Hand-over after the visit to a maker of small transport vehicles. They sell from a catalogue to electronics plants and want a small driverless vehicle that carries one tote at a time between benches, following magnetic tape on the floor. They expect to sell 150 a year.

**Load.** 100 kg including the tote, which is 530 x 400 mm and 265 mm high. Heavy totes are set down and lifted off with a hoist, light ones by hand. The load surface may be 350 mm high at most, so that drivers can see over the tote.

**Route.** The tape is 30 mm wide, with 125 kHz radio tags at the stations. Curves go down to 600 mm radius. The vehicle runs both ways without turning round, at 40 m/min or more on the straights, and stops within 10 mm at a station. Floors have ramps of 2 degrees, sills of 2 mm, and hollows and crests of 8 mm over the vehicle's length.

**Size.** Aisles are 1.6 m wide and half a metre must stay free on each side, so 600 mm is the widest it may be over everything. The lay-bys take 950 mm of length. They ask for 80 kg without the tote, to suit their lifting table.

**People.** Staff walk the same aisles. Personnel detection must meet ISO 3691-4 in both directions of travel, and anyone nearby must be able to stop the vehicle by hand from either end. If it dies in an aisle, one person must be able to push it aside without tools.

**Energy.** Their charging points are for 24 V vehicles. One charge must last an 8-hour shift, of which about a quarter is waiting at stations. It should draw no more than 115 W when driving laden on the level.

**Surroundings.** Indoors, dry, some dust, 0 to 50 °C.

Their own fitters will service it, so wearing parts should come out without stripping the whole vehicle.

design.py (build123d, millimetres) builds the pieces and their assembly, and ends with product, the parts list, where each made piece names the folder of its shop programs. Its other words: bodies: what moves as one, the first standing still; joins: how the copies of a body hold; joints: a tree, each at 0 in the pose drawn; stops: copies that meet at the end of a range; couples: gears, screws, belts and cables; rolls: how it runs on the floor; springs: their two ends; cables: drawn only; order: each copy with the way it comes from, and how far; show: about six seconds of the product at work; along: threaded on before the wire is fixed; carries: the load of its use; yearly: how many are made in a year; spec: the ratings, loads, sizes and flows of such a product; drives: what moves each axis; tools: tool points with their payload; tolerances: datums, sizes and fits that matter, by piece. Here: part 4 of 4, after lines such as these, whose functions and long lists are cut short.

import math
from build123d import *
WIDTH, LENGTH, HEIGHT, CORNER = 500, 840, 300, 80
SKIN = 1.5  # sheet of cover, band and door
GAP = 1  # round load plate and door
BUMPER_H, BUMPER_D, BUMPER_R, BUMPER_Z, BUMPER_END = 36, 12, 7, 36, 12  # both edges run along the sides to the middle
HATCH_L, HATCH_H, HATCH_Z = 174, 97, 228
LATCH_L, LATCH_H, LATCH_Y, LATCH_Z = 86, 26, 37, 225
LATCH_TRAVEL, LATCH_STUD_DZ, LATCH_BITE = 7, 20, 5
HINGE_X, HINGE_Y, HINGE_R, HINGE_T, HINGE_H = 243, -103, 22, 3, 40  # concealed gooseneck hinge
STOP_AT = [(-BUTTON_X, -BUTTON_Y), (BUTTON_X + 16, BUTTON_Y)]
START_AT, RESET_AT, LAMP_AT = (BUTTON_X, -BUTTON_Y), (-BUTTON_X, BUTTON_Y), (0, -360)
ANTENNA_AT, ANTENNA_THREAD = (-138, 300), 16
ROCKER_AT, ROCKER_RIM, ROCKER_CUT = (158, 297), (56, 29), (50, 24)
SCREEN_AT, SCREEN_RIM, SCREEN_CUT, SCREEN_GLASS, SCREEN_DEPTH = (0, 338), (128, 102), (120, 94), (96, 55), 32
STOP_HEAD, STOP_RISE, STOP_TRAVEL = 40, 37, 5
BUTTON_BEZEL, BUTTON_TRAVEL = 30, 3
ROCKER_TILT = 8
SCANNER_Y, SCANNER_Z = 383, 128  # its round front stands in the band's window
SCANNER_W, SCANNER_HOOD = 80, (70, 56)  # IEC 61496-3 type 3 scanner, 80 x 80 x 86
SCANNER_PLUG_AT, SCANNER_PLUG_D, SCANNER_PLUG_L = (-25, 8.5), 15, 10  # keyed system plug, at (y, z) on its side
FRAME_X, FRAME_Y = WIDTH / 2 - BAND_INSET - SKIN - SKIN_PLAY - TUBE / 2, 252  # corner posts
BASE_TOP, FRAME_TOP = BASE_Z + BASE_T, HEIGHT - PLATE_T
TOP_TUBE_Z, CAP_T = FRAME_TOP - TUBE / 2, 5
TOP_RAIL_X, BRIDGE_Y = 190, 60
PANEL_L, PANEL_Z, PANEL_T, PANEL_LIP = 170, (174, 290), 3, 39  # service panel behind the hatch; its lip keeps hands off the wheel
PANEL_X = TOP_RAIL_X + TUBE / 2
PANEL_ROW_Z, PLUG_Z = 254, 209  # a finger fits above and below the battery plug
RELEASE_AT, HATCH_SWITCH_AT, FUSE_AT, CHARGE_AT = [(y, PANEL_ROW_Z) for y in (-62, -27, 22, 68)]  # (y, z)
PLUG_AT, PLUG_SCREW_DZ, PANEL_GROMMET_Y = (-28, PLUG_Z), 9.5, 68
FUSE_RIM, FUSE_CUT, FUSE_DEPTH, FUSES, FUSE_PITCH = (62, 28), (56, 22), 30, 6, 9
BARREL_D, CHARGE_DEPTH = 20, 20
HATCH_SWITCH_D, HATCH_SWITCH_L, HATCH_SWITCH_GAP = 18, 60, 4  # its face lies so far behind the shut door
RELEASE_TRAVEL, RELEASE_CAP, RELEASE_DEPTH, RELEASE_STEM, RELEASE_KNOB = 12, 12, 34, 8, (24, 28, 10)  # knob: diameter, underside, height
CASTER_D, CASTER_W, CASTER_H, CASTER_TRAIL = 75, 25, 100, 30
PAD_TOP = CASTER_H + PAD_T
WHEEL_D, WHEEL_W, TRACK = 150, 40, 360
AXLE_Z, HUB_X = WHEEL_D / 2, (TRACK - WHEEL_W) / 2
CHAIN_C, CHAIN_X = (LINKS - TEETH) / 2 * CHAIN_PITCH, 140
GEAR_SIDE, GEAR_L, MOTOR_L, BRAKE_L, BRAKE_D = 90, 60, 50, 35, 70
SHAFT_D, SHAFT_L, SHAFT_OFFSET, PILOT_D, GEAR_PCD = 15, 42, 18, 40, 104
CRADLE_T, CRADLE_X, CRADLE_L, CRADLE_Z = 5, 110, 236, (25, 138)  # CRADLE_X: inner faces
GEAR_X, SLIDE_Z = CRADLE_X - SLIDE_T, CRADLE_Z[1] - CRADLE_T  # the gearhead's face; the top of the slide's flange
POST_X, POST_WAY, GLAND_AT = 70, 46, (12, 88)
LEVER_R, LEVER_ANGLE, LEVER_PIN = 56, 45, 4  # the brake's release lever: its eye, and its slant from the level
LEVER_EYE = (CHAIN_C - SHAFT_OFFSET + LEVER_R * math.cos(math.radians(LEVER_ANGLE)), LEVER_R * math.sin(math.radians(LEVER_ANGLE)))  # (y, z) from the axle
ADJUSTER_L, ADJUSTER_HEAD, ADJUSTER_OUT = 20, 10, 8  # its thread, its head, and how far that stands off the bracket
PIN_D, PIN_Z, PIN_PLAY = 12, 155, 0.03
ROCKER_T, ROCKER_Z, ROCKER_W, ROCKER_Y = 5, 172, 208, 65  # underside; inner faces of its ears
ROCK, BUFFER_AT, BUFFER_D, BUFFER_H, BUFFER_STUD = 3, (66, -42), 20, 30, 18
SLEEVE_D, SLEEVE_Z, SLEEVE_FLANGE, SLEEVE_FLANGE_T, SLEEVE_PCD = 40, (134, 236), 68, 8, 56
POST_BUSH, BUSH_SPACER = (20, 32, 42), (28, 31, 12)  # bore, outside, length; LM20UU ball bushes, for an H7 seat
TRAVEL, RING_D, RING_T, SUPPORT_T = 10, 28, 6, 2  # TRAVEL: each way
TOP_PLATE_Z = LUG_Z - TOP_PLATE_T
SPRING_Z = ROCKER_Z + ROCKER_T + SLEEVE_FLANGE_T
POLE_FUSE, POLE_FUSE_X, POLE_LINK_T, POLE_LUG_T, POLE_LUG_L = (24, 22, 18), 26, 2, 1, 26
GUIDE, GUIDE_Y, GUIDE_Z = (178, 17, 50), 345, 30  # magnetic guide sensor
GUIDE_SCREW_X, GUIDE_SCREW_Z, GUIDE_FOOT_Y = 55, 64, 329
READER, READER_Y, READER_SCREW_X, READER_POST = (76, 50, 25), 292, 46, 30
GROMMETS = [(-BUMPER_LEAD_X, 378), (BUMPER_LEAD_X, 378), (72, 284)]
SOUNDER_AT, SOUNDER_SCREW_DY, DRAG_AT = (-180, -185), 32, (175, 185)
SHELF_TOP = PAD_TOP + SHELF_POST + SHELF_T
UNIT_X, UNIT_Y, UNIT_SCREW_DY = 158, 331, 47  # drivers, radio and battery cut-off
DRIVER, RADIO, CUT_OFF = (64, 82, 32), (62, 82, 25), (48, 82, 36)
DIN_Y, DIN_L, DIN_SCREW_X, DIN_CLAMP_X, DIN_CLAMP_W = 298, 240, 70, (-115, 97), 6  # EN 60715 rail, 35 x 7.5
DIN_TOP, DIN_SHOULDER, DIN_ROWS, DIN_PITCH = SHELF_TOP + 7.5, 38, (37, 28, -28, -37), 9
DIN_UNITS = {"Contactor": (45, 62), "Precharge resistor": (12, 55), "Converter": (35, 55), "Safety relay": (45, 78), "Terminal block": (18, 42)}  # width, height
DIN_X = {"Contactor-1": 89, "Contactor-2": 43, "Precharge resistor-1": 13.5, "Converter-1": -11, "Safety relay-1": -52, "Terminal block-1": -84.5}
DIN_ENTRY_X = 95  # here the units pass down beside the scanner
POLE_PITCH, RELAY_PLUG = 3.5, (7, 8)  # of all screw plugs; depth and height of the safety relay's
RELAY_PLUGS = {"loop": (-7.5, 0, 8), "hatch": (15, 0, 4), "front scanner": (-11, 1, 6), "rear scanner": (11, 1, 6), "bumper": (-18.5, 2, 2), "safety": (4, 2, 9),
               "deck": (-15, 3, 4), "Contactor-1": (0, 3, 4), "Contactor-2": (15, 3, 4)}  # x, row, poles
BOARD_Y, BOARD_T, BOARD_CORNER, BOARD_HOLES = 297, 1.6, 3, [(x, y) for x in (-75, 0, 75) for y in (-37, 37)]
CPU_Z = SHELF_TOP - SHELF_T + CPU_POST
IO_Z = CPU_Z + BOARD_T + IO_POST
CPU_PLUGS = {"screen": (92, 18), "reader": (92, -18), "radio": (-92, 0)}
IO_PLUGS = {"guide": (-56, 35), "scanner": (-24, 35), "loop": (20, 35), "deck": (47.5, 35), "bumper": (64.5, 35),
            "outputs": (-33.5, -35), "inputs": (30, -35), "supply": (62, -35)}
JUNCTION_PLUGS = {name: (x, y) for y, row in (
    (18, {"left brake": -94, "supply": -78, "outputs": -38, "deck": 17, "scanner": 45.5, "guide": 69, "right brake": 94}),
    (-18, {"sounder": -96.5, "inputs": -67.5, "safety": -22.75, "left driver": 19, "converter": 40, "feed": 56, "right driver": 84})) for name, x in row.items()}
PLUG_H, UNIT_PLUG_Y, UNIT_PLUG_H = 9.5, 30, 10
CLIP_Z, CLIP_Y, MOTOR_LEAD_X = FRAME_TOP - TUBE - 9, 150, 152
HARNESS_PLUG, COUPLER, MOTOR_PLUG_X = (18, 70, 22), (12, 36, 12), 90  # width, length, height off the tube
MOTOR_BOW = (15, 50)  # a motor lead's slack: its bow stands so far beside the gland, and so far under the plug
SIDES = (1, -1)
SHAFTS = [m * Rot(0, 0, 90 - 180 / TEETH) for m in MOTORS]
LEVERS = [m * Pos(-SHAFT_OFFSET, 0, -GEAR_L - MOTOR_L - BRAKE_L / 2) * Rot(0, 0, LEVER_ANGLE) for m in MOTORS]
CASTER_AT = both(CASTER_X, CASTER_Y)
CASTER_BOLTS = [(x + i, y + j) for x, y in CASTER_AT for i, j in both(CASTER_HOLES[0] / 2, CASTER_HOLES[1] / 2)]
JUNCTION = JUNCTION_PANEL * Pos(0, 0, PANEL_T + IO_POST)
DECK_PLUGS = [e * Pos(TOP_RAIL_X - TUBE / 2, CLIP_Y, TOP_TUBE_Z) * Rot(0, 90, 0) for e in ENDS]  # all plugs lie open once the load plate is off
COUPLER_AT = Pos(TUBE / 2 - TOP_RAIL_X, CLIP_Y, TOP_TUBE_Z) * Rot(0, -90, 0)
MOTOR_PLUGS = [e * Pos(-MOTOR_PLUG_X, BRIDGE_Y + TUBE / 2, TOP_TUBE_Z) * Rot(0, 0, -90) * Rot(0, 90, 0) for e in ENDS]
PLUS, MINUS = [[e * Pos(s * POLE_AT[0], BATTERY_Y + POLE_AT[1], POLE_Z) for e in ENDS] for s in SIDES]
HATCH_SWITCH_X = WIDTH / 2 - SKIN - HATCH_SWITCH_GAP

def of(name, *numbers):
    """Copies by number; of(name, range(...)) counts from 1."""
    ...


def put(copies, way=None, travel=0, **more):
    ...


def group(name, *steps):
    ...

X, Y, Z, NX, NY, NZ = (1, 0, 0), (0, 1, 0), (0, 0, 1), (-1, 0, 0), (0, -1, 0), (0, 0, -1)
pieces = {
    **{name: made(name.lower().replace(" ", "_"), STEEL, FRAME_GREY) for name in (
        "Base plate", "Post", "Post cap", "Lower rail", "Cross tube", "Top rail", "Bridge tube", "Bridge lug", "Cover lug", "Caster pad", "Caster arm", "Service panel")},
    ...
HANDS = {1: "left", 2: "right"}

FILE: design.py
half = lambda k, n: range((k - 1) * n, k * n)  # the n copies of side k
bodies = {
    "frame": [],
    "rocker plate": ["Rocker plate-1", "Rocker pin-1", *of("Post bush", range(4)), *of("Sleeve screw, thread lock", range(8)),
                     *(c for name in ("Pin circlip", "Sleeve", "Bush spacer", "Sleeve circlip") for c in of(name, 1, 2))],
    "motor bracket": ["Motor bracket-1", "Axle-1", "Axle tube-1", *of("Motor screw, thread lock", range(8)), *of("Bearing inner ring", range(4)),
                      *(c for name in ("Guard screw, thread lock", "Pan screw, thread lock", "Slide weld nut", "Slide washer", "Slide screw, nylon patch") for c in of(name, range(4))),
                      *(c for name in ("Motor slide", "Jack stop", "Jack screw", "Jack lock nut") for c in of(name, 1, 2)),
                      *(c for name in ("Rocker lug", "Rocker bush", "Rubber buffer", "Bracket grommet", "Gearhead", "Motor", "Brake", "Wheel spacer", "Bearing spacer", "Axle nut",
                                       "Chain", "Chain guard", "Chain pan", "Pan clinch nut", "Pan ear screw, thread lock", "Cable adjuster", "Adjuster nut") for c in of(name, 1, 2))],
    **{f"{hand} wheel": [f"Wheel hub-{k}", f"Tyre-{k}", f"Wheel sprocket-{k}", *of("Bearing outer ring", half(k, 2)), *of("Sprocket screw, thread lock", half(k, 4))] for k, hand in HANDS.items()},
    **{f"{hand} motor shaft": [f"{name}-{k}" for name in ("Gearmotor shaft", "Key", "Motor sprocket", "Set screw, thread lock")] for k, hand in HANDS.items()},
    **{f"{hand} brake lever": [f"Brake lever-{k}"] for k, hand in HANDS.items()},
    "release knob": ["Release knob-1"],
    **{f"caster {part} {k}": [f"Caster {part}-{k}"] for k in range(1, 5) for part in ("fork", "wheel")},
    "hatch": ["Hatch door-1", "Hinge arm-1", "Latch housing-1", *of("Latch stud", 1, 2), *of("Latch nut", 1, 2)],
    "latch bolt": ["Latch bolt-1"],
    "front stop head": ["Emergency stop head-1"], "rear stop head": ["Emergency stop head-2"],
    "start cap": ["Start button cap-1"], "reset cap": ["Reset button cap-1"], "switch rocker": ["Main switch rocker-1"],
}


def joint(name, kind, on, moves, place, axis, **more):
    return {"name": name, "type": kind, "on": on, "moves": moves, "at": list(place), "axis": list(axis), **more}


EDGE = Vector(WIDTH / 2 - SKIN - HINGE_X, -HATCH_L / 2 - GAP - HINGE_Y)  # the hinge's arm meets the opening's edge
HATCH_OPEN = round(90 + math.degrees(math.atan2(EDGE.X, EDGE.Y) - math.asin(HINGE_T / 2 / EDGE.length)), 1)
LEVER_SWING = round(math.degrees(math.asin(RELEASE_TRAVEL / LEVER_R)), 1)
joints = [
    joint("suspension", "slide", "frame", "rocker plate", (0, 0, ROCKER_Z), Z, range=[-TRAVEL, TRAVEL]),
    joint("rocker", "hinge", "rocker plate", "motor bracket", (0, 0, PIN_Z), Y, range=[-ROCK, ROCK]),
    *(joint(f"{HANDS[k]} wheel", "hinge", "motor bracket", f"{HANDS[k]} wheel", (s * TRACK / 2, 0, AXLE_Z), X) for k, s in zip(HANDS, SIDES)),
    *(joint(f"{HANDS[k]} motor", "hinge", "motor bracket", f"{HANDS[k]} motor shaft", (s * GEAR_X, s * CHAIN_C, AXLE_Z), X) for k, s in zip(HANDS, SIDES)),
    *(joint(f"caster swivel {k}", "hinge", "frame", f"caster fork {k}", (x, y, CASTER_H), Z) for k, (x, y) in enumerate(CASTER_AT, 1)),
    *(joint(f"caster wheel {k}", "hinge", f"caster fork {k}", f"caster wheel {k}", (x, y + CASTER_TRAIL, CASTER_D / 2), X) for k, (x, y) in enumerate(CASTER_AT, 1)),
    joint("hatch", "hinge", "frame", "hatch", (HINGE_X, HINGE_Y, HATCH_Z), NZ, range=[0, HATCH_OPEN], after={"latch": LATCH_TRAVEL}, holds_by=["Latch bolt-1", "Cover wall-1"]),
    joint("latch", "slide", "hatch", "latch bolt", (WIDTH / 2, LATCH_Y, LATCH_Z), NY, range=[0, LATCH_TRAVEL]),
    joint("brake release", "slide", "frame", "release knob", (PANEL_X, *RELEASE_AT), X, range=[0, RELEASE_TRAVEL], after={"latch": LATCH_TRAVEL, "hatch": 90},
          holds_by=["Release knob-1", "Release body-1"]),
    *(joint(f"{hand} brake", "hinge", "motor bracket", f"{hand} brake lever", p.position, p.y_axis.direction, range=[0, LEVER_SWING]) for hand, p in zip(HANDS.values(), LEVERS)),
    *(joint(f"{end} stop", "slide", "frame", f"{end} stop head", (*p, HEIGHT), NZ, range=[0, STOP_TRAVEL]) for end, p in zip(("front", "rear"), STOP_AT)),
    *(joint(name, "slide", "frame", f"{name} cap", (*p, HEIGHT), NZ, range=[0, BUTTON_TRAVEL]) for name, p in (("start", START_AT), ("reset", RESET_AT))),
    joint("main switch", "hinge", "frame", "switch rocker", (*ROCKER_AT, HEIGHT), Y, range=[0, 2 * ROCKER_TILT]),
]

# ---- Joins: MIG seams on frame and bracket, TIG on the cover, spot welds on tabs, angles, ribs, stops and trays; nuts are projection welded, studs by capacitor discharge
pairs = lambda how, first, second: [[a, b, how] for a, b in zip(first, second)]
all_to = lambda how, copies, other: [[c, other, how] for c in copies]
joins = [
    *all_to("weld", [*of("Post", range(4)), *of("Lower rail", 1, 2), *of("Caster pad", 1, 2), *of("Battery tray", 1, 2)], "Base plate-1"),
    *pairs("weld", of("Post cap", range(4)), of("Post", range(4))),
    *pairs("weld", of("Lower rail", 1, 1, 2, 2), of("Post", range(4))),
    *pairs("weld", of("Cross tube", 1, 1, 2, 2), of("Post", 1, 4, 2, 3)),
    *pairs("weld", of("Caster pad", 1, 1, 2, 2), of("Post", 1, 4, 2, 3)),
    *pairs("weld", of("Caster arm", range(4)), of("Post", 1, 4, 3, 2)),
    *pairs("weld", of("Caster arm", range(4)), of("Caster pad", 1, 1, 2, 2)),
    *(j for a, b in (("Top rail", "Cross tube"), ("Bridge tube", "Top rail"), ("Bridge lug", "Bridge tube")) for j in pairs("weld", of(a, 1, 1, 2, 2), of(b, 1, 2, 1, 2))),
    *pairs("weld", of("Weld nut", range(16)), [f"Caster pad-{1 if y > 0 else 2}" for _, y in CASTER_BOLTS]),
    *pairs("weld", of("Bumper hoop", 1, 2), of("Caster pad", 1, 2)), *pairs("weld", of("Bumper hoop", 1, 1, 2, 2), of("Post", 1, 4, 2, 3)),
    ["Service panel-1", "Top rail-1", "weld"], ["Junction panel-1", "Cross tube-2", "weld"],
    *pairs("weld", of("Cover lug", range(4)), of("Top rail", 1, 1, 2, 2)), *pairs("weld", of("Cover lug", range(4)), of("Cross tube", 1, 2, 2, 1)),
    *all_to("press", of("Base clinch nut", range(5)), "Base plate-1"),  # every clinch nut and standoff is pressed in until the sheet flows into its undercut
    *pairs("crimp", of("Rivet nut", range(4)), of("Caster arm", range(4))),  # set with a rivet nut tool after coating
    *all_to("weld", of("Rocker lug", 1, 2) + of("Jack stop", 1, 2), "Motor bracket-1"),
    *pairs("weld", of("Slide weld nut", range(4)), of("Motor slide", 1, 1, 2, 2)),
    *pairs("press", of("Rocker bush", 1, 2), of("Rocker lug", 1, 2)),
    *pairs("snap", of("Sleeve circlip", 1, 2), of("Sleeve", 1, 2)),
    *pairs("press", of("Bump ring", 1, 2) + of("Stop ring", 1, 2), of("Guide post", 1, 2, 1, 2)),  # like the pole boots, rubber stretched on by hand
    *pairs("press", of("Bearing outer ring", range(4)), of("Wheel hub", 1, 1, 2, 2)),
    *pairs("press", of("Key", 1, 2), of("Gearmotor shaft", 1, 2)),
    *pairs("press", of("Pan clinch nut", 1, 2), of("Chain pan", 1, 2)),
    *all_to("snap", of("Pin circlip", 1, 2), "Rocker pin-1"),
    *pairs("snap", of("Post circlip", 1, 2), of("Guide post", 1, 2)),
    *all_to("snap", of("Bracket grommet", 1, 2), "Motor bracket-1"),
    *pairs("snap", of("Grommet", range(5)), of("Caster pad", 1, 1, 2, 2, 1)), *pairs("press", of("Hoop grommet", 1, 2), of("Bumper hoop", 1, 2)),
    *all_to("snap", [*DIN_X, *of("Rail end clamp", 1, 2)], "Mounting rail-1"),
    *all_to("snap", ["Fuse block-1", *of("Panel grommet", 1, 2)], "Service panel-1"),
    *all_to("press", of("Tray clinch nut", range(6)), "Tray-2"), *all_to("press", of("Tray clinch nut", range(6, 10)), "Tray-1"),
    *all_to("press", of("Clinch standoff", range(6)), "Tray-1"), ["Bus socket-1", "Processor board-1", "solder"],
    *pairs("snap", of("Cable clip", range(8)), [*of("Top rail", 1, 1, 2, 2), *of("Bridge tube", 1, 2), *of("Cross tube", 2, 2)]),
    *pairs("snap", [*of("Deck plug", 1, 2), "Antenna coupler-1", *of("Motor plug", 1, 2)], of("Top rail", 1, 2, 2) + of("Bridge tube", 1, 2)),
    *pairs("glue", of("Strap pad", range(4)), of("Battery strap", 1, 1, 2, 2)),
    *pairs("press", of("Pole boot", range(4)), of("Pole bolt, nylon patch", range(4))),
    *all_to("weld", of("Band tab", range(8)), "Band-1"), *all_to("weld", of("Skirt angle", 1, 2), "Skirt-1"),
    *all_to("press", of("Skirt clinch nut", range(12)) + of("Lead grommet", 1, 2), "Skirt-1"),
    *pairs("snap", of("Bumper", 1, 2), of("Bumper rail", 1, 2)), *pairs("glue", of("Bumper end cap", range(4)), of("Bumper", 1, 1, 2, 2)),
    *all_to("weld", ["Cover wall-1", *of("Cover rib", 1, 2)], "Cover top-1"),
    *all_to("weld", ["Hinge leaf-1", *of("Hatch stop", 1, 2), *of("Cover tab", range(4))], "Cover wall-1"),
    *all_to("weld", ["Hinge arm-1", *of("Latch stud", 1, 2)], "Hatch door-1"),
    ["Main switch housing-1", "Cover top-1", "snap"], ["Screen glass-1", "Screen case-1", "glue"],
    *all_to("snap", of("Screen clamp", 1, 2), "Screen case-1"),  # they hook into the case, and their own screws draw it down on the deck
    ["Tote-1", "Load plate-1", "rests"], ["Route card-1", "Tote-1", "rests"],
    *all_to("rests", ["Board stack-1", "Large bag-1", "Small bag-1", "Flat bag-1"], "Tote-1"),
]

# ---- Order of assembly
OUTWARD, INWARD, ENDWARD, MIDWARD = {1: X, 2: NX}, {1: NX, 2: X}, {1: Y, 2: NY}, {1: NY, 2: Y}
each = lambda steps: [step for k in (1, 2) for step in steps(k)]  # for both sides, or both ends
radial = lambda k: tuple((SHAFTS[k - 1] * Pos(1, 0, 0)).position - SHAFTS[k - 1].position)
order = [
    put("Base plate-1"),
    put(of("Base clinch nut", range(4)), NZ, 10), put("Base clinch nut-5", Z, 10),
    put(of("Battery tray", 1, 2), Z, 40),
    put(of("Post", range(4)), Z, 40),
    put(of("Post cap", range(4)), Z, 20),
    *each(lambda k: [put(f"Lower rail-{k}", OUTWARD[k], 40)]),
    *each(lambda k: [group(f"pad {k}", put(f"Caster pad-{k}"), put([c for c, (_, y) in zip(of("Weld nut", range(16)), CASTER_BOLTS) if (y > 0) == (k == 1)], Z, 20)),
                     put(f"@pad {k}", ENDWARD[k], 60), put(of("Caster arm", half(k, 2)), ENDWARD[k], 100), put(f"Bumper hoop-{k}", ENDWARD[k], 160)]),
    group("top frame", put(of("Cross tube", 1, 2)), put(of("Top rail", 1, 2), Z, 40), put(of("Bridge tube", 1, 2), Z, 40), put(of("Bridge lug", 1, 2), NZ, 30), put("Service panel-1", X, 30),
          put(of("Cover lug", range(4)), Z, 30), put("Junction panel-1", NZ, 30)),
    put("@top frame", Z, 140),
    put(of("Rivet nut", range(4)), Z, 20),
    put(of("Grommet", range(5)), Z, 20), put(of("Panel grommet", 1, 2), X, 20), put(of("Cable clip", range(8)), NZ, 30),
    *each(lambda k: [put(f"Deck plug-{k}", INWARD[k], 20), put(f"Motor plug-{k}", ENDWARD[k], 20), put(f"Hoop grommet-{k}", MIDWARD[k], 20)]), put("Antenna coupler-1", X, 20),
    *(put(of("Caster plate", k) + of("Caster fork", k) + of("Caster wheel", k), NZ, 100) for k in range(1, 5)),
    put(of("Caster screw, thread lock", range(16)), NZ, 30),

    *each(lambda k: [group(f"wheel {k}", put([f"Wheel hub-{k}", f"Tyre-{k}"]),
                           put(of("Bearing inner ring", 2 * k - 1) + of("Bearing outer ring", 2 * k - 1), INWARD[k], 30), put(f"Bearing spacer-{k}", OUTWARD[k], 40),
                           put(of("Bearing inner ring", 2 * k) + of("Bearing outer ring", 2 * k), OUTWARD[k], 30),  # each is pressed by its outer ring, up to the shoulder
                           put(f"Wheel sprocket-{k}", INWARD[k], 20), put(of("Sprocket screw, thread lock", half(k, 4)), INWARD[k], 40))]),
    *each(lambda k: [group(f"pan {k}", put(f"Chain pan-{k}"), put(f"Pan clinch nut-{k}", INWARD[k], 15))]),
    *each(lambda k: [group(f"motor slide {k}", put(f"Motor slide-{k}"), put(of("Slide weld nut", half(k, 2)), NZ, 20))]),
    group("slide", put("Rocker plate-1"), put(of("Sleeve", 1, 2), Z, 60), put(of("Sleeve screw, thread lock", range(8)), NZ, 30),
          put(of("Post bush", 1, 3), Z, 110), put(of("Bush spacer", 1, 2), Z, 70), put(of("Post bush", 2, 4), Z, 60), put(of("Sleeve circlip", 1, 2), Z, 20)),
    group("posts", put("Top plate-1"), put(of("Guide post", 1, 2), NZ, 20), put(of("Post bolt", 1, 2), Z, 30),  # tightened once the slide is on and pushed up, which aligns the posts
          put(of("Bump ring", 1, 2), NZ, 150), put(of("Spring", 1, 2), NZ, 160), put("@slide", NZ, 140),
          put(of("Stop ring", 1, 2), NZ, 30), put(of("Support ring", 1, 2), NZ, 20), put(of("Post circlip", 1, 2), NZ, 20)),
    group("drive", put("Motor bracket-1"), put(of("Rocker lug", 1, 2) + of("Jack stop", 1, 2), Z, 20),
          *each(lambda k: [put(f"Rocker bush-{k}", MIDWARD[k], 20)]),
          put(of("Bracket grommet", 1, 2), Z, 20), put(of("Rubber buffer", 1, 2), Z, 20),
          *each(lambda k: [put(f"@motor slide {k}", NZ, 140), put(of("Slide washer", half(k, 2)), Z, 20), put(of("Slide screw, nylon patch", half(k, 2)), Z, 30),  # run in, and left slack
                           group(f"jack {k}", put(f"Jack screw-{k}"), put(f"Jack lock nut-{k}", MIDWARD[k], 25)), put(f"@jack {k}", ENDWARD[k], 30)]),
          *each(lambda k: [put([f"{name}-{k}" for name in ("Gearhead", "Motor", "Brake", "Brake lever", "Gearmotor shaft")], path=[[INWARD[k][0] * (SHAFT_L + 2), 0, 0], [0, 0, -120]]),
                           put(of("Motor screw, thread lock", half(k, 4)), OUTWARD[k], 30),
                           put(f"Key-{k}", radial(k), 10), put(f"Motor sprocket-{k}", OUTWARD[k], 40), put(f"Set screw, thread lock-{k}", radial(k), 20)]),
          *each(lambda k: [group(f"adjuster {k}", put(f"Cable adjuster-{k}"), put(f"Adjuster nut-{k}", OUTWARD[k], 20)), put(f"@adjuster {k}", INWARD[k], 20)]),
          put("Axle tube-1", NZ, 80), put("Axle-1", X, 340),
          *each(lambda k: [put(f"Wheel spacer-{k}", OUTWARD[k], 110), put(f"@wheel {k}", OUTWARD[k], 90)]),
          *each(lambda k: [put(f"Axle nut-{k}", OUTWARD[k], 30)]),  # the left one to its shoulder, then the right one; 40 N m, against a key in the axle's far end
          *each(lambda k: [put(f"Chain-{k}", in_place="threaded"),  # closed with its link and jacked to 2 of slack; the slide's screws and the lock nut are then tightened
                           put(f"Chain guard-{k}", Z, 120),
                           put(f"@pan {k}", NZ, 30), put(of("Pan screw, thread lock", half(k, 2)), INWARD[k], 20), put(f"Pan ear screw, thread lock-{k}", OUTWARD[k], 20)]),
          put(of("Guard screw, thread lock", range(4)), Z, 20),
          put("@posts", Z, 70), put("Rocker pin-1", Y, 170), *each(lambda k: [put(f"Pin circlip-{k}", ENDWARD[k], 20)])),
    put("@drive", NZ, 260),
    put(of("Bridge washer", range(4)), Z, 30), put(of("Bridge screw, thread lock", range(4)), Z, 40),

    *each(lambda k: [group(f"guide {k}", put(f"Guide bracket-{k}"), put(f"Guide sensor-{k}", ENDWARD[k], 20), put(of("Guide sensor screw, thread lock", half(k, 2)), MIDWARD[k], 40)),
                     put(f"@guide {k}", NZ, 90)]),
    put(of("Guide bracket screw, thread lock", range(4)), NZ, 30),
    put(of("Reader standoff", 1, 2), NZ, 20), put("Tag reader-1", NZ, 60), put(of("Reader screw, nylon patch", 1, 2), NZ, 30),
    put("Sounder-1", Z, 60), put(of("Sounder screw, nylon patch", 1, 2), Z, 40), put("Drag strap-1", NZ, 20), put("Earth screw, nylon patch-1", NZ, 20),
    put(of("Junction standoff", range(6)), NY, 40), put("Junction board-1", NY, 60), put(of("Junction screw, nylon patch", range(6)), NY, 40),

    group("band", put("Band-1"), *each(lambda k: [put(of("Band tab", half(k, 2)), MIDWARD[k], 20)]), put(of("Band tab", 5, 8), NX, 20), put(of("Band tab", 6, 7), X, 20)),
    put("@band", Z, 220), put(of("Band foot screw, thread lock", range(4)) + of("Band screw, thread lock", range(4)), Z, 30),
    put("Charging socket-1", X, 50), put(["Release body-1", "Release knob-1"], X, 50), put(of("Panel nut", 1, 2), NX, 40),
    group("hatch switch", put("Hatch switch-1"), put("Switch nut-1", X, 45)), put("@hatch switch", X, 50), put("Switch nut-2", NX, 25),
    put(["Fuse block-1", "Battery plug-1"], X, 50), put(of("Plug screw, nylon patch", 1, 2), X, 30),
    put(of("Tray standoff", range(8)), Z, 20),
    group("front tray", put("Tray-2"), put(of("Tray clinch nut", range(6)), NZ, 20)),
    put("@front tray", path=[[0, 0, 5], [0, -18, 0], [0, 0, 185]]),
    *each(lambda k: [group(f"scanner {k}", put([f"Scanner {name}-{k}" for name in ("base", "housing", "window")]), put(f"Scanner bracket-{k}", NZ, 20),
                           put(of("Scanner screw, nylon patch", half(k, 4)), NZ, 30)),
                     put(f"@scanner {k}", path=[[0, 10 * MIDWARD[k][1], 0], [0, 0, 200]])]),
    put(of("Scanner bracket screw, thread lock", range(4)), Z, 30),
    group("processor", put("Processor board-1"), put("Bus socket-1", Z, 20)),
    group("rear tray", put("Tray-1"), put(of("Clinch standoff", range(6)) + of("Tray clinch nut", range(6, 10)), NZ, 20),
          put("@processor", Z, 30), put(of("Board standoff", range(6)), Z, 30), put("Interface board-1", Z, 30), put(of("Board screw, nylon patch", range(6)), Z, 30)),
    put("@rear tray", path=[[0, 0, 95], [0, 15, 0], [0, 0, 95]]), put(of("Tray screw, thread lock", range(8)), Z, 20),
    put([*of("Motor driver", 1, 2), "Radio-1", "Battery cut-off-1"], Z, 100), put(of("Unit screw, thread lock", range(6)) + of("Cut-off screw, nylon patch", 1, 2), Z, 50),
    put("Mounting rail-1", Z, 100), put(of("Mounting rail screw, thread lock", 1, 2), Z, 20),
    *(put(copy, path=[[0, 0, 6], [math.copysign(DIN_ENTRY_X, x) - x, 0, 0], [0, -14, 0], [0, 0, 170]])  # the middle ones first
      for copy, x in sorted(DIN_X.items(), key=lambda place: abs(place[1]))),
    put(of("Rail end clamp", 1, 2), Z, 100),

    group("skirt", put("Skirt-1"), put(of("Skirt clinch nut", 1, 4), NX, 20), put(of("Skirt clinch nut", 2, 3), X, 20),
          *each(lambda k: [put(f"Skirt angle-{k}", INWARD[k], 20), put([*of("Skirt clinch nut", half(k + 1, 4)), f"Lead grommet-{k}"], MIDWARD[k], 20)])),
    put("@skirt", NZ, 130), put(of("Skirt screw, thread lock", range(6)), NZ, 20),
    *each(lambda k: [put(f"Bumper packer-{k}", ENDWARD[k], 420), put(f"Bumper rail-{k}", ENDWARD[k], 420), put(of("Bumper screw, thread lock", half(k, 4)), ENDWARD[k], 20)]),
    put(of("Bumper side screw, thread lock", 1, 4), X, 20), put(of("Bumper side screw, thread lock", 2, 3), NX, 20),
    put(of("Bumper flank screw, thread lock", 1, 2, 7, 8), X, 20), put(of("Bumper flank screw, thread lock", 3, 4, 5, 6), NX, 20),
    *each(lambda k: [put(f"Bumper-{k}", ENDWARD[k], 430), put(of("Bumper end cap", half(k, 2)), MIDWARD[k], 20)]),

    group("door", put("Hatch door-1"), put(of("Latch stud", 1, 2), NX, 20)),
    group("cover", put("Cover top-1"), put(of("Cover rib", 1, 2), NZ, 30), put("Cover wall-1", NZ, 40), *each(lambda k: [put(of("Cover tab", half(k, 2)), INWARD[k], 20)]),
          put(of("Hatch stop", 1, 2), NX, 20), put("@door", X, 30), put(["Hinge leaf-1", "Hinge arm-1"], NX, 30),
          put(["Latch housing-1", "Latch bolt-1"], NX, 30), put(of("Latch nut", 1, 2), NX, 20),
          *each(lambda k: [put([f"Emergency stop body-{k}", f"Emergency stop head-{k}"], Z, 30), put(f"Emergency stop nut-{k}", NZ, 20), put(f"Emergency stop contacts-{k}", NZ, 20)]),
          put(["Start button body-1", "Start button cap-1"], Z, 50), put(["Reset button body-1", "Reset button cap-1"], Z, 50), put(["Signal lamp-1", "Antenna-1"], Z, 40),
          put([*of("Ring nut", 1, 2, 3), "Antenna nut-1"], NZ, 50), put(["Main switch housing-1", "Main switch rocker-1"], Z, 50),
          put(["Screen case-1", "Screen glass-1"], Z, 50), *each(lambda k: [put(f"Screen clamp-{k}", OUTWARD[k], 15)])),
    put("@cover", Z, 170), put(of("Cover screw, thread lock", range(4)), Z, 30),
    put(of("Battery", 1, 2), Z, 290), put(of("Pole fuse", 1, 2) + of("Pole lug", 1, 2), Z, 120), put(of("Pole bolt, nylon patch", range(4)), Z, 120), put(of("Pole boot", range(4)), Z, 120),
    *each(lambda k: [group(f"strap {k}", put(f"Battery strap-{k}"), put(of("Strap pad", half(k, 2)), NZ, 20)), put(f"@strap {k}", Z, 290)]),
    put(of("Strap screw, thread lock", range(4)), Z, 30),
    put("Load plate-1", Z, 30), put(of("Load plate screw, nylon patch", range(4)), Z, 20),
    put("Tote-1", Z, 50), put("Route card-1", path=[[0, 0, 8], [0, -20, 0]]), put(["Board stack-1", "Large bag-1", "Small bag-1", "Flat bag-1"], Z, 280),
]


# ---- Cables
def lead(d, colour, *corners, bend=3.5):
    """Straight runs through the corners, with bends whose radius is so many diameters."""
    points = [Vector(p) for p in corners]
    ways = [(b - a).normalized() for a, b in zip(points, points[1:])]
    through = [(points[0], ways[0])]
    for corner, come, go in zip(points[1:], ways, ways[1:]):
        reach = bend * d * math.tan(math.radians(come.get_angle(go)) / 2)
        through += [(corner - come * reach, come), (corner + go * reach, go)]
    through.append((points[-1], ways[-1]))
    return {"d": d, "finish": f"{colour} plastic", "through": [["frame", list(p), list(w)] for p, w in through]}


def into(end, z):
    """The last corner, at the height z, and the end straight over or under it."""
    return (*end[:2], z), end


def over(start, z, end):
    return *into(start, z)[::-1], *into(end, z)


def terminal(copy, column, row):
    width, _ = DIN_UNITS[copy.rsplit("-", 1)[0]]
    return DIN_X[copy] + DIN_PITCH * (column - (width // DIN_PITCH - 1) / 2), DIN_ROWS[row] - DIN_Y, DIN_TOP + DIN_SHOULDER - 1


def relay_plug(name, pole=0):
    """Poles count from the plug's middle."""
    x, row, _ = RELAY_PLUGS[name]
    return DIN_X[RELAY] + x + pole * POLE_PITCH, DIN_ROWS[row] - DIN_Y, DIN_TOP + DIN_SHOULDER + RELAY_PLUG[1] - 1


def socket(name, out, pole=0, across=None):
    """The last corner, so far before a socket of the junction board, and the socket; across: the (x, z) from which the cable comes to that corner."""
    u, v = JUNCTION_PLUGS[name]
    end = (JUNCTION * Pos(u + pole * POLE_PITCH, v, BOARD_T + PLUG_H)).position
    return [*([(across[0], end.Y - out, across[1])] if across else []), (end.X, end.Y - out, end.Z), tuple(end)]


def rise(start, *corners):
    """Straight up to the height of the first corner."""
    return start, (*start[:2], corners[0][2]), *corners


def plug_end(place, end, dx=0, size=HARNESS_PLUG):
    """Of the half that pulls off (1), or of the one that stays (-1)."""
    return tuple((place * Pos(dx, end * size[1] / 2, -size[2] / 2)).position)


def sprung(cable, way, *points):
    """The cable starts on the motor bracket and reaches the frame in a free bow, which takes the suspension's travel."""
    return {**cable, "through": [*(["motor bracket", list(p), list(way)] for p in points), *cable["through"]]}


def motor_leads(s, hand, place, *corners):
    """From the left (s = 1) or right motor to its plug, and on: phases and encoder to the driver across the vehicle, the brake to the junction board."""
    x, y, z = plug_end(place, 1)
    outlet = [(s * GLAND_AT[0], s * GLAND_AT[1], height) for height in (AXLE_Z + GEAR_SIDE / 2 + 8, CRADLE_Z[1] + 12)]
    beside, lane = [(p[0] + 10 * s, *p[1:]) for p in corners], s * (10 - MOTOR_LEAD_X)
    bow = s * (GLAND_AT[0] + MOTOR_BOW[0])
    return [sprung(lead(8, "black", (bow, y, z - MOTOR_BOW[1]), (bow, y, z), (x, y, z), bend=6), Z, *outlet),
            lead(8, "black", plug_end(place, -1, -2), *corners, *into(driver(-s, 1, s * (UNIT_X - MOTOR_LEAD_X)), CLIP_Z)),
            lead(3, "black", plug_end(place, -1, 5), *beside, *socket(f"{hand} brake", 28, across=(lane, CLIP_Z)))]


def release_cables(s, hand, *corners):
    """The sheath from the adjuster to the pull control, and in it the wire from the brake's lever to the knob's stem."""
    at = lambda x: (-s * x, s * LEVER_EYE[0], AXLE_Z + LEVER_EYE[1])
    stop, way = CRADLE_X + CRADLE_T + ADJUSTER_OUT, (-s, 0, 0)
    end = PANEL_X + PANEL_T - RELEASE_DEPTH
    sheath = sprung(lead(5, "black", *corners, (end, *corners[-1][1:]), bend=6), way, at(stop + ADJUSTER_HEAD), at(stop + ADJUSTER_HEAD + 5))
    wire = [[f"{hand} brake lever", list(at(GEAR_L + MOTOR_L + BRAKE_L / 2 - GEAR_X)), list(way)], *sheath["through"], ["release knob", [end + RELEASE_CAP + 2, *corners[-1][1:]], list(X)]]
    return [sheath, {"d": 1.5, "finish": "steel", "through": wire}]


def in_clip(s, lane, dz):
    """Through the rear (s = 1) or the front clip of the left top rail, toward that end."""
    return [(POWER_LANES[lane], s * (CLIP_Y + dy), CLIP_Z + dz) for dy in (-25, 25)]


def feed(d, way, s, lane, dz, z, end):
    """From under a fuse, along the back of the service panel and through a clip, to the rear (s = 1) or the front bay."""
    low = BEHIND_PANEL_Z + dz
    return lead(d, "red", *into(fuse(way, lane), low)[::-1], (POWER_LANES[lane], s * PANEL_L / 2, low), *in_clip(s, lane, dz), (POWER_LANES[lane], s * (FRAME_Y - 20), z), *into(end, z))


def deck_lead(d, colour, start, z, end, *round_by):
    """From a control in the cover, under the cross tube, to the loose half of its plug."""
    x, y, top = end
    s = math.copysign(1, y)
    return lead(d, colour, *into(start, z)[::-1], *((x, by, z) for by in round_by), (x, s * (FRAME_Y - 16), z), (x, y + 15 * s, top), end)


def bay_lead(d, colour, start, z, *last):
    """From the fixed half of a deck plug back to its bay."""
    x, y, top = start
    s = math.copysign(1, y)
    return lead(d, colour, start, (x, y - 20 * s, top), (x, y - 20 * s, z), (x, s * FRAME_Y, z), *last)


def trunk(d, lane, first, last, dz=0, colour="grey"):
    """From its first corners in the front bay to its last in the rear one, in the clips under the right top rail."""
    return lead(d, colour, *first, (lane, 20 - FRAME_Y, first[-1][2]), *((lane, s * (CLIP_Y + 25), CLIP_Z + dz) for s in (-1, 1)), (lane, FRAME_Y - 20, last[0][2]), *last)


def from_scanner(s, dy, out, *corners):
    """One of the two leads of the rear (s = 1) or the front scanner's plug: so far out sideways, then up to the first corner."""
    x, (y, z) = SCANNER_W / 2 + SCANNER_PLUG_L, SCANNER_PLUG_AT
    start, turn = [(s * (x + dx), s * (SCANNER_Y + y + dy), SCANNER_Z + z) for dx in (0, out)]
    return start, *rise(turn, *corners)


def sensor_leads(s, bumper, guide, scanner):
    """Of the rear end (s = 1) or the front one, to the last corners before their sockets."""
    x, y = GROMMETS[1]
    side = lambda *p: (s * p[0], s * p[1], p[2])
    return [lead(4, "black", side(x, LENGTH / 2 + 6, BUMPER_Z), *rise(side(x, y, BUMPER_Z), *bumper)),
            lead(4, "black", side(-x, GUIDE_Y + GUIDE[1], GUIDE_SCREW_Z), *rise(side(-x, y, GUIDE_SCREW_Z), *guide)),
            lead(4, "black", *from_scanner(s, -2.5, 14, *scanner))]


plus = lambda k: tuple((PLUS[k - 1] * Pos(-POLE_FUSE_X, 0, POLE_FUSE[2])).position)
minus = lambda k, out=0: tuple((MINUS[k - 1] * Pos(-POLE_LUG_L - out, 0, 3)).position)
fuse = lambda way, lane: (POWER_LANES[lane], FUSE_AT[0] + FUSE_PITCH * (way - (FUSES - 1) / 2), FUSE_AT[1] - FUSE_CUT[1] / 2)
cut_off = lambda plug, dx=0: (UNIT_X + dx, UNIT_Y + plug * UNIT_PLUG_Y, SHELF_TOP + CUT_OFF[2] + UNIT_PLUG_H)
switch_tab = lambda i, j: (ROCKER_AT[0] + 12 * i, ROCKER_AT[1] + 5.5 * j, HEIGHT - 31)
driver = lambda s, plug, dx=0: (s * UNIT_X + dx, plug * UNIT_PLUG_Y - UNIT_Y, SHELF_TOP + DRIVER[2] + UNIT_PLUG_H)
radio = lambda plug: (-UNIT_X, UNIT_Y + plug * UNIT_PLUG_Y, SHELF_TOP + RADIO[2] + UNIT_PLUG_H)
io_plug = lambda name, dx=0: (IO_PLUGS[name][0] + dx, BOARD_Y + IO_PLUGS[name][1], IO_Z + BOARD_T + PLUG_H)
cpu_plug = lambda name: (CPU_PLUGS[name][0], BOARD_Y + CPU_PLUGS[name][1], CPU_Z + BOARD_T + PLUG_H)
under = lambda p, depth, dx=0, dy=0: (p[0] + dx, p[1] + dy, HEIGHT - depth)
K1, K2, PRECHARGE, CONVERTER, RELAY, BLOCK = DIN_X
PLUG_X, PLUG_ENDS, BEHIND_PANEL_Z = PANEL_X + PANEL_T + 8, (PLUG_AT[0] - 22, PLUG_AT[0] + 59), 225
CHARGE_X, SHEATH_Y = PANEL_X + PANEL_T - CHARGE_DEPTH, 121
CONTROL_TERMINALS = [(4, 3), (4, 2), (0, 2), (0, 3)]  # of a contactor: mirror contact, coil
POWER_LANES, SIGNAL_LANES = [TOP_RAIL_X + 6 * k - 9 for k in range(4)], [7 * k - TOP_RAIL_X - 10.5 for k in range(4)]
# From the battery plug's loose (s = 1) or fixed half through the grommet beside it, to x behind the panel
grommet = lambda s, dz, x, dy=0: [(PLUG_X, PLUG_ENDS[s > 0], PLUG_Z + dz), (PLUG_X, s * PANEL_GROMMET_Y + dy, PLUG_Z + dz), (x, s * PANEL_GROMMET_Y + dy, PLUG_Z + dz)]

# Rails
#   Battery, 25.6 V 40 Ah, two blocks in series, each with a 40 A fuse on its plus pole: two-pole plug, 30 A fuse, cut-off, the branch fuses; 4 mm2.
#     The cut-off lies between the fuse block's two bus bars, and the main switch works its remote input. The controller warns at 25 V, and the cut-off opens at 22.5 V.
#   Charging, 29 V 5 A: socket and its own 10 A fuse, to the main fuse ahead of the cut-off; 1.5 mm2.
#   Drives, 24 V, 2 x 6 A (15 A peak): a 10 A slow fuse, then a pole of each contactor in series, to each driver; 1.5 mm2.
#     The first contactor closes 0.5 s ahead, and charges the drivers through the resistors across the second.
#   Brakes, 24 V, 2 x 0.25 A: 3 A fuse, the third pole of both contactors, junction board; they return through the interface board's brake relay.
#     They don't hang on the drivers, so a motor that runs on can't keep them open. At each brake's socket a diode and a 15 V clamp take the coil's energy,
#     whichever contact opens. The processor reads the voltage across the relay's contact at every stop, and so finds one that sticks.
#   Logic, 24 V 2.5 A: 5 A fuse, converter, junction board, and a trunk to the interface board, which passes it to the processor board (5 V and 3.3 V).
#     A wire from the converter's input brings the battery's own voltage to the junction board, for the warning.
#   Returns: the battery's minus, both drivers, the converter and the junction board meet on the terminal block, one wire to a terminal.
# Motors: phases, Hall encoder and brake in one cable to each motor plug.
# Every multi-core cable of the front bay ends in a keyed plug of its own, on the junction board or the safety relay; plugs of one size are coded.
# Speed, direction and run to the drivers, the brakes' return, lamp, sounder, the front guide sensor's forks and the zone request: "outputs" of the interface board, through trunk and junction board.
# The front scanner's slow and stop messages, guide sensor and its tape-seen signal, start button, the safety relay's state, the drivers' pulses and alarms: "inputs", the same way.
# The rear sensors have sockets on the interface board.
# Scanners, 24 V 0.2 A each, with two leads on one plug. The black one takes supply and messages to the nearest board, and has no safety function.
#   The yellow one runs unbroken to a plug of its own on the safety relay, with both OSSDs and the two complementary pairs that choose the zone set.
# Safety relay: stop buttons, bumpers, both scanners' OSSD pairs, hatch switch and reset (rear button, bumper and reset through the "loop" trunk). It drops both contactors,
#   and closes them again only if both mirror contacts have closed; 2 s after a scanner's zone is clear, otherwise on reset. Two OSSDs that differ lock it out.
#   Its "safety" cable brings both drivers' direction lines and pulses, and the two lines by which the controller asks for a zone set; the relay alone switches the scanners.
#   It mutes the trailing scanner while both wheels are told to run away from it, and changes over only at standstill; turning on the spot, both count.
#   So the vehicle backs away from what stopped it, and nothing behind it stops it.
#   Stop zones, from the scanner, 0.9 m wide and inside the 164 degrees that its slot leaves, by the faster wheel's speed: 1.1 m up to 0.8 m/s, 0.7 m up to 0.4 m/s,
#   0.55 m up to 0.2 m/s, and for docking 0.2 m up to 0.1 m/s. It trips at a higher pulse rate, if one wheel's pulses stay away, and above 0.3 m/s in a curve (the wheels differ by over 5%).
#   It also trips if the wheels' speeds, with their signs, differ by over 0.2 m/s: on the spot each runs at 0.1 m/s, and no corner swings sideways at over 0.3 m/s.
#   The bumpers, which run on along both sides, are the second layer.
#   Laden and at full speed the vehicle stands after 0.29 m at a friction of 0.6, and after 0.57 m at worst, downhill on a dusty floor (0.3).
# Screen, tag reader and radio: serial ports of the processor board, with their 24 V. All leads of the cover end in the deck plugs and the antenna coupler.
cables = [
    lead(4, "red", *grommet(1, 5, 172), (172, 105, PLUG_Z + 5), *in_clip(1, 0, -3), (140, CLIP_Y + 40, 245), *into(plus(1), 245)),
    lead(4, "black", *grommet(1, -3, 160), (160, -PANEL_L / 2, PLUG_Z + 15), *in_clip(-1, 0, -3), (145, -CLIP_Y - 40, 245), minus(2, 26), minus(2)),
    lead(4, "red", minus(1), minus(1, 22), (12 - MOTOR_LEAD_X, 110, CLIP_Z + 4), (14 - MOTOR_LEAD_X, -110, CLIP_Z + 4), *into(plus(2), 245)),
    lead(4, "red", *grommet(-1, 5, POWER_LANES[0]), *into(fuse(4, 0), PLUG_Z + 5)),
    feed(4, 4, 1, 1, 0, 232, cut_off(-1, -10)), feed(4, 3, 1, 2, 3, 240, cut_off(-1, 10)),
    lead(4, "black", *grommet(-1, -2, 172, -3), (172, -105, PLUG_Z - 2), *in_clip(-1, 0, 3), (POWER_LANES[0], 20 - FRAME_Y, 188),
         (120, 14 - FRAME_Y, 188), (DIN_X[RELAY], 14 - FRAME_Y, 188), *into(terminal(BLOCK, 0, 0), 188)),
    lead(3, "red", (CHARGE_X, CHARGE_AT[0], CHARGE_AT[1] + 4), (163, CHARGE_AT[0], CHARGE_AT[1] + 4), (163, *fuse(5, 0)[1:2], FUSE_AT[1]), (PANEL_X + PANEL_T - FUSE_DEPTH, *fuse(5, 0)[1:2], FUSE_AT[1])),
    lead(3, "black", *grommet(-1, -4, 166, 3), (166, CHARGE_AT[0] - 4, PLUG_Z + 12), (166, CHARGE_AT[0] - 4, CHARGE_AT[1] - 4), (CHARGE_X, CHARGE_AT[0] - 4, CHARGE_AT[1] - 4)),
    lead(3, "black", (CHARGE_X, CHARGE_AT[0] + 4, CHARGE_AT[1] - 4), (172, CHARGE_AT[0] + 4, CHARGE_AT[1] - 4), (172, 100, CHARGE_AT[1] - 4), *in_clip(1, 3, 0),
         (POWER_LANES[3], FRAME_Y - 20, 224), *into(cut_off(1, 10), 224)),

    *(feed(3, k, -1, 1 + k, -3, 184 + 4 * k, terminal(K1, 3 - k, 0)) for k in range(3)),
    *(lead(3, "red", *rise(terminal(K1, k, 3), (48 + DIN_PITCH * k, -DIN_Y - 48, 179 + 4 * k), *into(terminal(K2, k, 3), 179 + 4 * k))) for k in (1, 2, 3)),
    *(lead(2, "grey", *over(terminal(PRECHARGE, 0, row), z, terminal(K2, *end))) for row, z, end in ((0, 186, (3, 1)), (1, 181, (2, 1)), (2, 181, (2, 2)), (3, 186, (3, 2)))),
    lead(3, "red", *over(terminal(K2, 3, 0), 202, driver(1, 0, -12))),
    lead(3, "red", *rise(terminal(K2, 2, 0), (25, 55 - DIN_Y, 191), (-115, 55 - DIN_Y, 191), *into(driver(-1, 0, 12), 191))),
    lead(3, "black", *over(terminal(BLOCK, 1, 3), 226, driver(1, 0, 8))),
    lead(3, "black", *rise(terminal(BLOCK, 0, 3), (-135, -UNIT_Y - 12, 186), *into(driver(-1, 0, -8), 186))),
    *motor_leads(1, "left", MOTOR_PLUGS[0], (-MOTOR_LEAD_X - 4, 83, TOP_TUBE_Z + 2), (-MOTOR_LEAD_X - 4, 83, 226), (-MOTOR_LEAD_X - 4, 20, 226), (-MOTOR_LEAD_X, -25, CLIP_Z)),
    *motor_leads(-1, "right", MOTOR_PLUGS[1], (MOTOR_LEAD_X + 4, -83, TOP_TUBE_Z + 2), (MOTOR_LEAD_X, -CLIP_Y, CLIP_Z)),
    *release_cables(1, "left", (-120, SHEATH_Y, 228), (138, SHEATH_Y, 228), (138, RELEASE_AT[0], RELEASE_AT[1] + 3)),
    *release_cables(-1, "right", (125, -SHEATH_Y, 212), (90, -SHEATH_Y, 212), (90, RELEASE_AT[0], RELEASE_AT[1] - 3)),

    feed(3, 3, -1, 3, 3, 198, terminal(CONVERTER, 2, 0)),
    lead(3, "black", *rise(terminal(BLOCK, 1, 1), (-80, 50 - DIN_Y, 184), (-20, 50 - DIN_Y, 184), *into(terminal(CONVERTER, 0, 1), 184))),
    *(lead(2, colour, *into(start, 204)[::-1], *socket(name, 38, pole)) for colour, start, name, pole in (
        ("red", terminal(CONVERTER, 1, 2), "converter", -0.5), ("black", terminal(CONVERTER, 2, 2), "converter", 0.5), ("grey", terminal(CONVERTER, 2, 1), "feed", -1), ("red", terminal(K2, 1, 0), "feed", 1))),
    lead(2, "black", *rise(terminal(BLOCK, 1, 2), (10, -DIN_Y - 4, 239), *socket("feed", 44))),
    *(lead(2, "yellow", *over(relay_plug(contactor, k - 1.5), z - 2.5 * k, terminal(contactor, *end))) for contactor, z in ((K1, 213), (K2, 203)) for k, end in enumerate(CONTROL_TERMINALS)),
    lead(5, "yellow", *into(relay_plug("safety"), 240)[::-1], *socket("safety", 28)),
    lead(4, "yellow", (HATCH_SWITCH_X - HATCH_SWITCH_L, *HATCH_SWITCH_AT), (168, *HATCH_SWITCH_AT), (168, HATCH_SWITCH_AT[0] - 12, 232), (168, -PANEL_L / 2, 232), *in_clip(-1, 1, 3),
         (POWER_LANES[1], 20 - FRAME_Y, 204), *into(relay_plug("hatch"), 204)),
    *(lead(5, "grey", *rise(driver(s, -1), *socket(f"{hand} driver", 96))) for s, hand in ((-1, "left"), (1, "right"))),
    lead(3, "black", *rise((*SOUNDER_AT, BASE_TOP + 28), (-MOTOR_LEAD_X + 20, -FRAME_Y, 220), *socket("sounder", 28, across=(20 - MOTOR_LEAD_X, 220)))),
    deck_lead(5, "yellow", under(STOP_AT[0], 47, 5, -14), 235, plug_end(DECK_PLUGS[1], 1, 4)),
    deck_lead(4, "grey", under(LAMP_AT, 22), 250, plug_end(DECK_PLUGS[1], 1, -4), -DIN_Y - 24),
    deck_lead(4, "grey", under(START_AT, 36), 245, plug_end(DECK_PLUGS[1], 1), -DIN_Y - 36),
    bay_lead(5, "yellow", plug_end(DECK_PLUGS[1], -1, 4), 210, (-115, DIN_ROWS[3] - DIN_Y - 8, 204), (-85, DIN_ROWS[3] - DIN_Y - 8, 204), *into(relay_plug("deck", 1), 204)),
    bay_lead(5, "grey", plug_end(DECK_PLUGS[1], -1, -4), 191, *socket("deck", 64, across=(-MOTOR_LEAD_X - 21, 194))),
    *sensor_leads(-1, into(relay_plug("bumper"), 196), [(62, -DIN_Y - 30, 234), *socket("guide", 36)], [(20, -DIN_Y - 30, 234), *socket("scanner", 36)]),
    lead(5, "yellow", *from_scanner(-1, 2.5, 50, (-100, DIN_ROWS[1] - DIN_Y, 197)), *into(relay_plug("front scanner"), 197)),

    *(trunk(d, lane, socket(name, out, across=(lane, 210))[::-1], into(io_plug(name), z))  # low enough for the cover's leads to lie on top
      for lane, (name, d, out, z) in zip(SIGNAL_LANES, (("outputs", 6, 53, 212), ("inputs", 6, 45, 222), ("supply", 5, 39, 232)))),
    trunk(5, SIGNAL_LANES[3], into(relay_plug("loop"), 197)[::-1], into(io_plug("loop"), 240), -3),
    trunk(5, SIGNAL_LANES[3], into(relay_plug("rear scanner"), 204)[::-1], from_scanner(1, 2.5, 32, (40, BOARD_Y + 10, 247))[::-1], 3, "yellow"),

    *sensor_leads(1, into(io_plug("bumper"), 188), into(io_plug("guide"), 212), into(io_plug("scanner"), 200)),
    deck_lead(5, "yellow", under(STOP_AT[1], 47, -5, -14), 228, plug_end(DECK_PLUGS[0], 1, 5)),
    deck_lead(4, "grey", under(RESET_AT, 36), 236, plug_end(DECK_PLUGS[0], 1, 1)),
    deck_lead(5, "grey", under(SCREEN_AT, SCREEN_DEPTH, 45, -25), 244, plug_end(DECK_PLUGS[0], 1, -2)),
    *(deck_lead(3, colour, switch_tab(i, j), z, plug_end(DECK_PLUGS[0], 1, -5)) for colour, i, j, z in (("red", -1, -1, 256), ("red", 1, -1, 252), ("black", 1, 1, 248))),
    bay_lead(5, "yellow", plug_end(DECK_PLUGS[0], -1, 5), 222, *into(io_plug("deck"), 222)),
    bay_lead(5, "grey", plug_end(DECK_PLUGS[0], -1), 214, *into(cpu_plug("screen"), 214)),
    bay_lead(4, "grey", plug_end(DECK_PLUGS[0], -1, -5), 206, *into(cut_off(1, -10), 206)),
    lead(4, "black", (READER[0] / 2, GROMMETS[2][1], CASTER_H - READER_POST - 15), (*GROMMETS[2], CASTER_H - READER_POST - 15), (*GROMMETS[2], PAD_TOP + 10),
         *over((GROMMETS[2][0], FRAME_Y - 9, PAD_TOP + 10), 185, cpu_plug("reader"))),
    lead(4, "grey", *over(radio(1), 190, cpu_plug("radio"))),
    deck_lead(3, "black", under(ANTENNA_AT, 14), 252, plug_end(COUPLER_AT, 1, size=COUPLER)),
    bay_lead(3, "black", plug_end(COUPLER_AT, -1, size=COUPLER), 200, *into(radio(-1), 200)),
]

product = {
    "name": "Tape-guided tote-carrying AGV (mobile robot, 100 kg)",
    "yearly": 150,
    "pieces": pieces,
    "bodies": bodies,
    "joins": joins,
    "joints": joints,
    "stops": [{"joint": "suspension", "at": TRAVEL, "between": ["Sleeve-1", "Bump ring-1"]}, {"joint": "suspension", "at": -TRAVEL, "between": ["Sleeve-1", "Stop ring-1"]},
              {"joint": "rocker", "at": -ROCK, "between": ["Rubber buffer-1", "Rocker plate-1"]}, {"joint": "rocker", "at": ROCK, "between": ["Rubber buffer-2", "Rocker plate-1"]},
              {"joint": "hatch", "at": 0, "between": ["Hatch door-1", "Hatch stop-1"]}, {"joint": "hatch", "at": HATCH_OPEN, "between": ["Hinge arm-1", "Cover wall-1"]}],
    "couples": [*({"follows": f"{hand} motor", "drive": f"{hand} wheel", "between": [f"Motor sprocket-{k}", f"Wheel sprocket-{k}"], "belt": f"Chain-{k}"} for k, hand in HANDS.items()),
                *({"follows": f"{hand} brake", "drive": "brake release", "ratio": LEVER_SWING / RELEASE_TRAVEL, "cable": True} for hand in HANDS.values())],
    "springs": [{"copy": f"Spring-{k}", "from": ["rocker plate", [s * POST_X, 0, SPRING_Z]], "to": ["frame", [s * POST_X, 0, TOP_PLATE_Z]]} for k, s in zip(HANDS, SIDES)],
    # The gearmotor gives 7.6 N m at 100 rpm and the chain passes 97% of it; that is 47 m/min on the 150 wheels
    "drives": [{"joint": f"{hand} wheel", "by": [f"Gearhead-{k}", f"Gearmotor shaft-{k}"], "rated": 7.4, "peak": 14.5, "speed": 600, "brake": True} for k, hand in HANDS.items()],
    "rolls": {"along": list(NY), "wheels": [*([f"{hand} wheel", f"Tyre-{k}"] for k, hand in HANDS.items()), *([f"caster wheel {k}", f"Caster wheel-{k}"] for k in range(1, 5))]},
    "tools": [{"on": "Load plate-1", "at": [0, 0, HEIGHT], "payload_kg": 100}],
    "carries": [{"on": ["Load plate-1"], "newtons": 1000}],
    "tolerances": {"Sleeve": {"datums": [[SLEEVE_PCD / 2, 0, 0], [POST_BUSH[1] / 2, 0, 0]], "features": [{"at": [POST_BUSH[1] / 2, 0, 0], "size": "H7", "ra": 1.6}]}},
    "cables": cables,
    "order": order,
    "show": [{"move": {"start": BUTTON_TRAVEL}, "seconds": 0.3}, {"move": {"start": 0}, "light": True, "seconds": 0.3},
             {"move": {"roll": 700}, "seconds": 1.6},
             {"move": {"suspension": TRAVEL}, "seconds": 0.3}, {"move": {"rocker": ROCK}, "seconds": 0.2}, {"move": {"rocker": 0}, "seconds": 0.2}, {"move": {"suspension": 0}, "seconds": 0.3},
             {"move": {f"caster swivel {k}": 180 for k in range(1, 5)}, "seconds": 0.8},
             {"move": {"roll": 0}, "seconds": 1.6},
             {"move": {"latch": LATCH_TRAVEL}, "seconds": 0.3}, {"move": {"hatch": 90}, "seconds": 0.8}, {"move": {"brake release": RELEASE_TRAVEL}, "seconds": 0.4}],
    # Laden, it starts against a sill of 3 mm with 280 N, which takes a friction of 0.48, and rolls over one of 5
    "spec": {"grams": 77000, "size": [525, 864, None], "volts": 24, "watts": 115, "run_hours": 8, "celsius": [0, 50]},
}
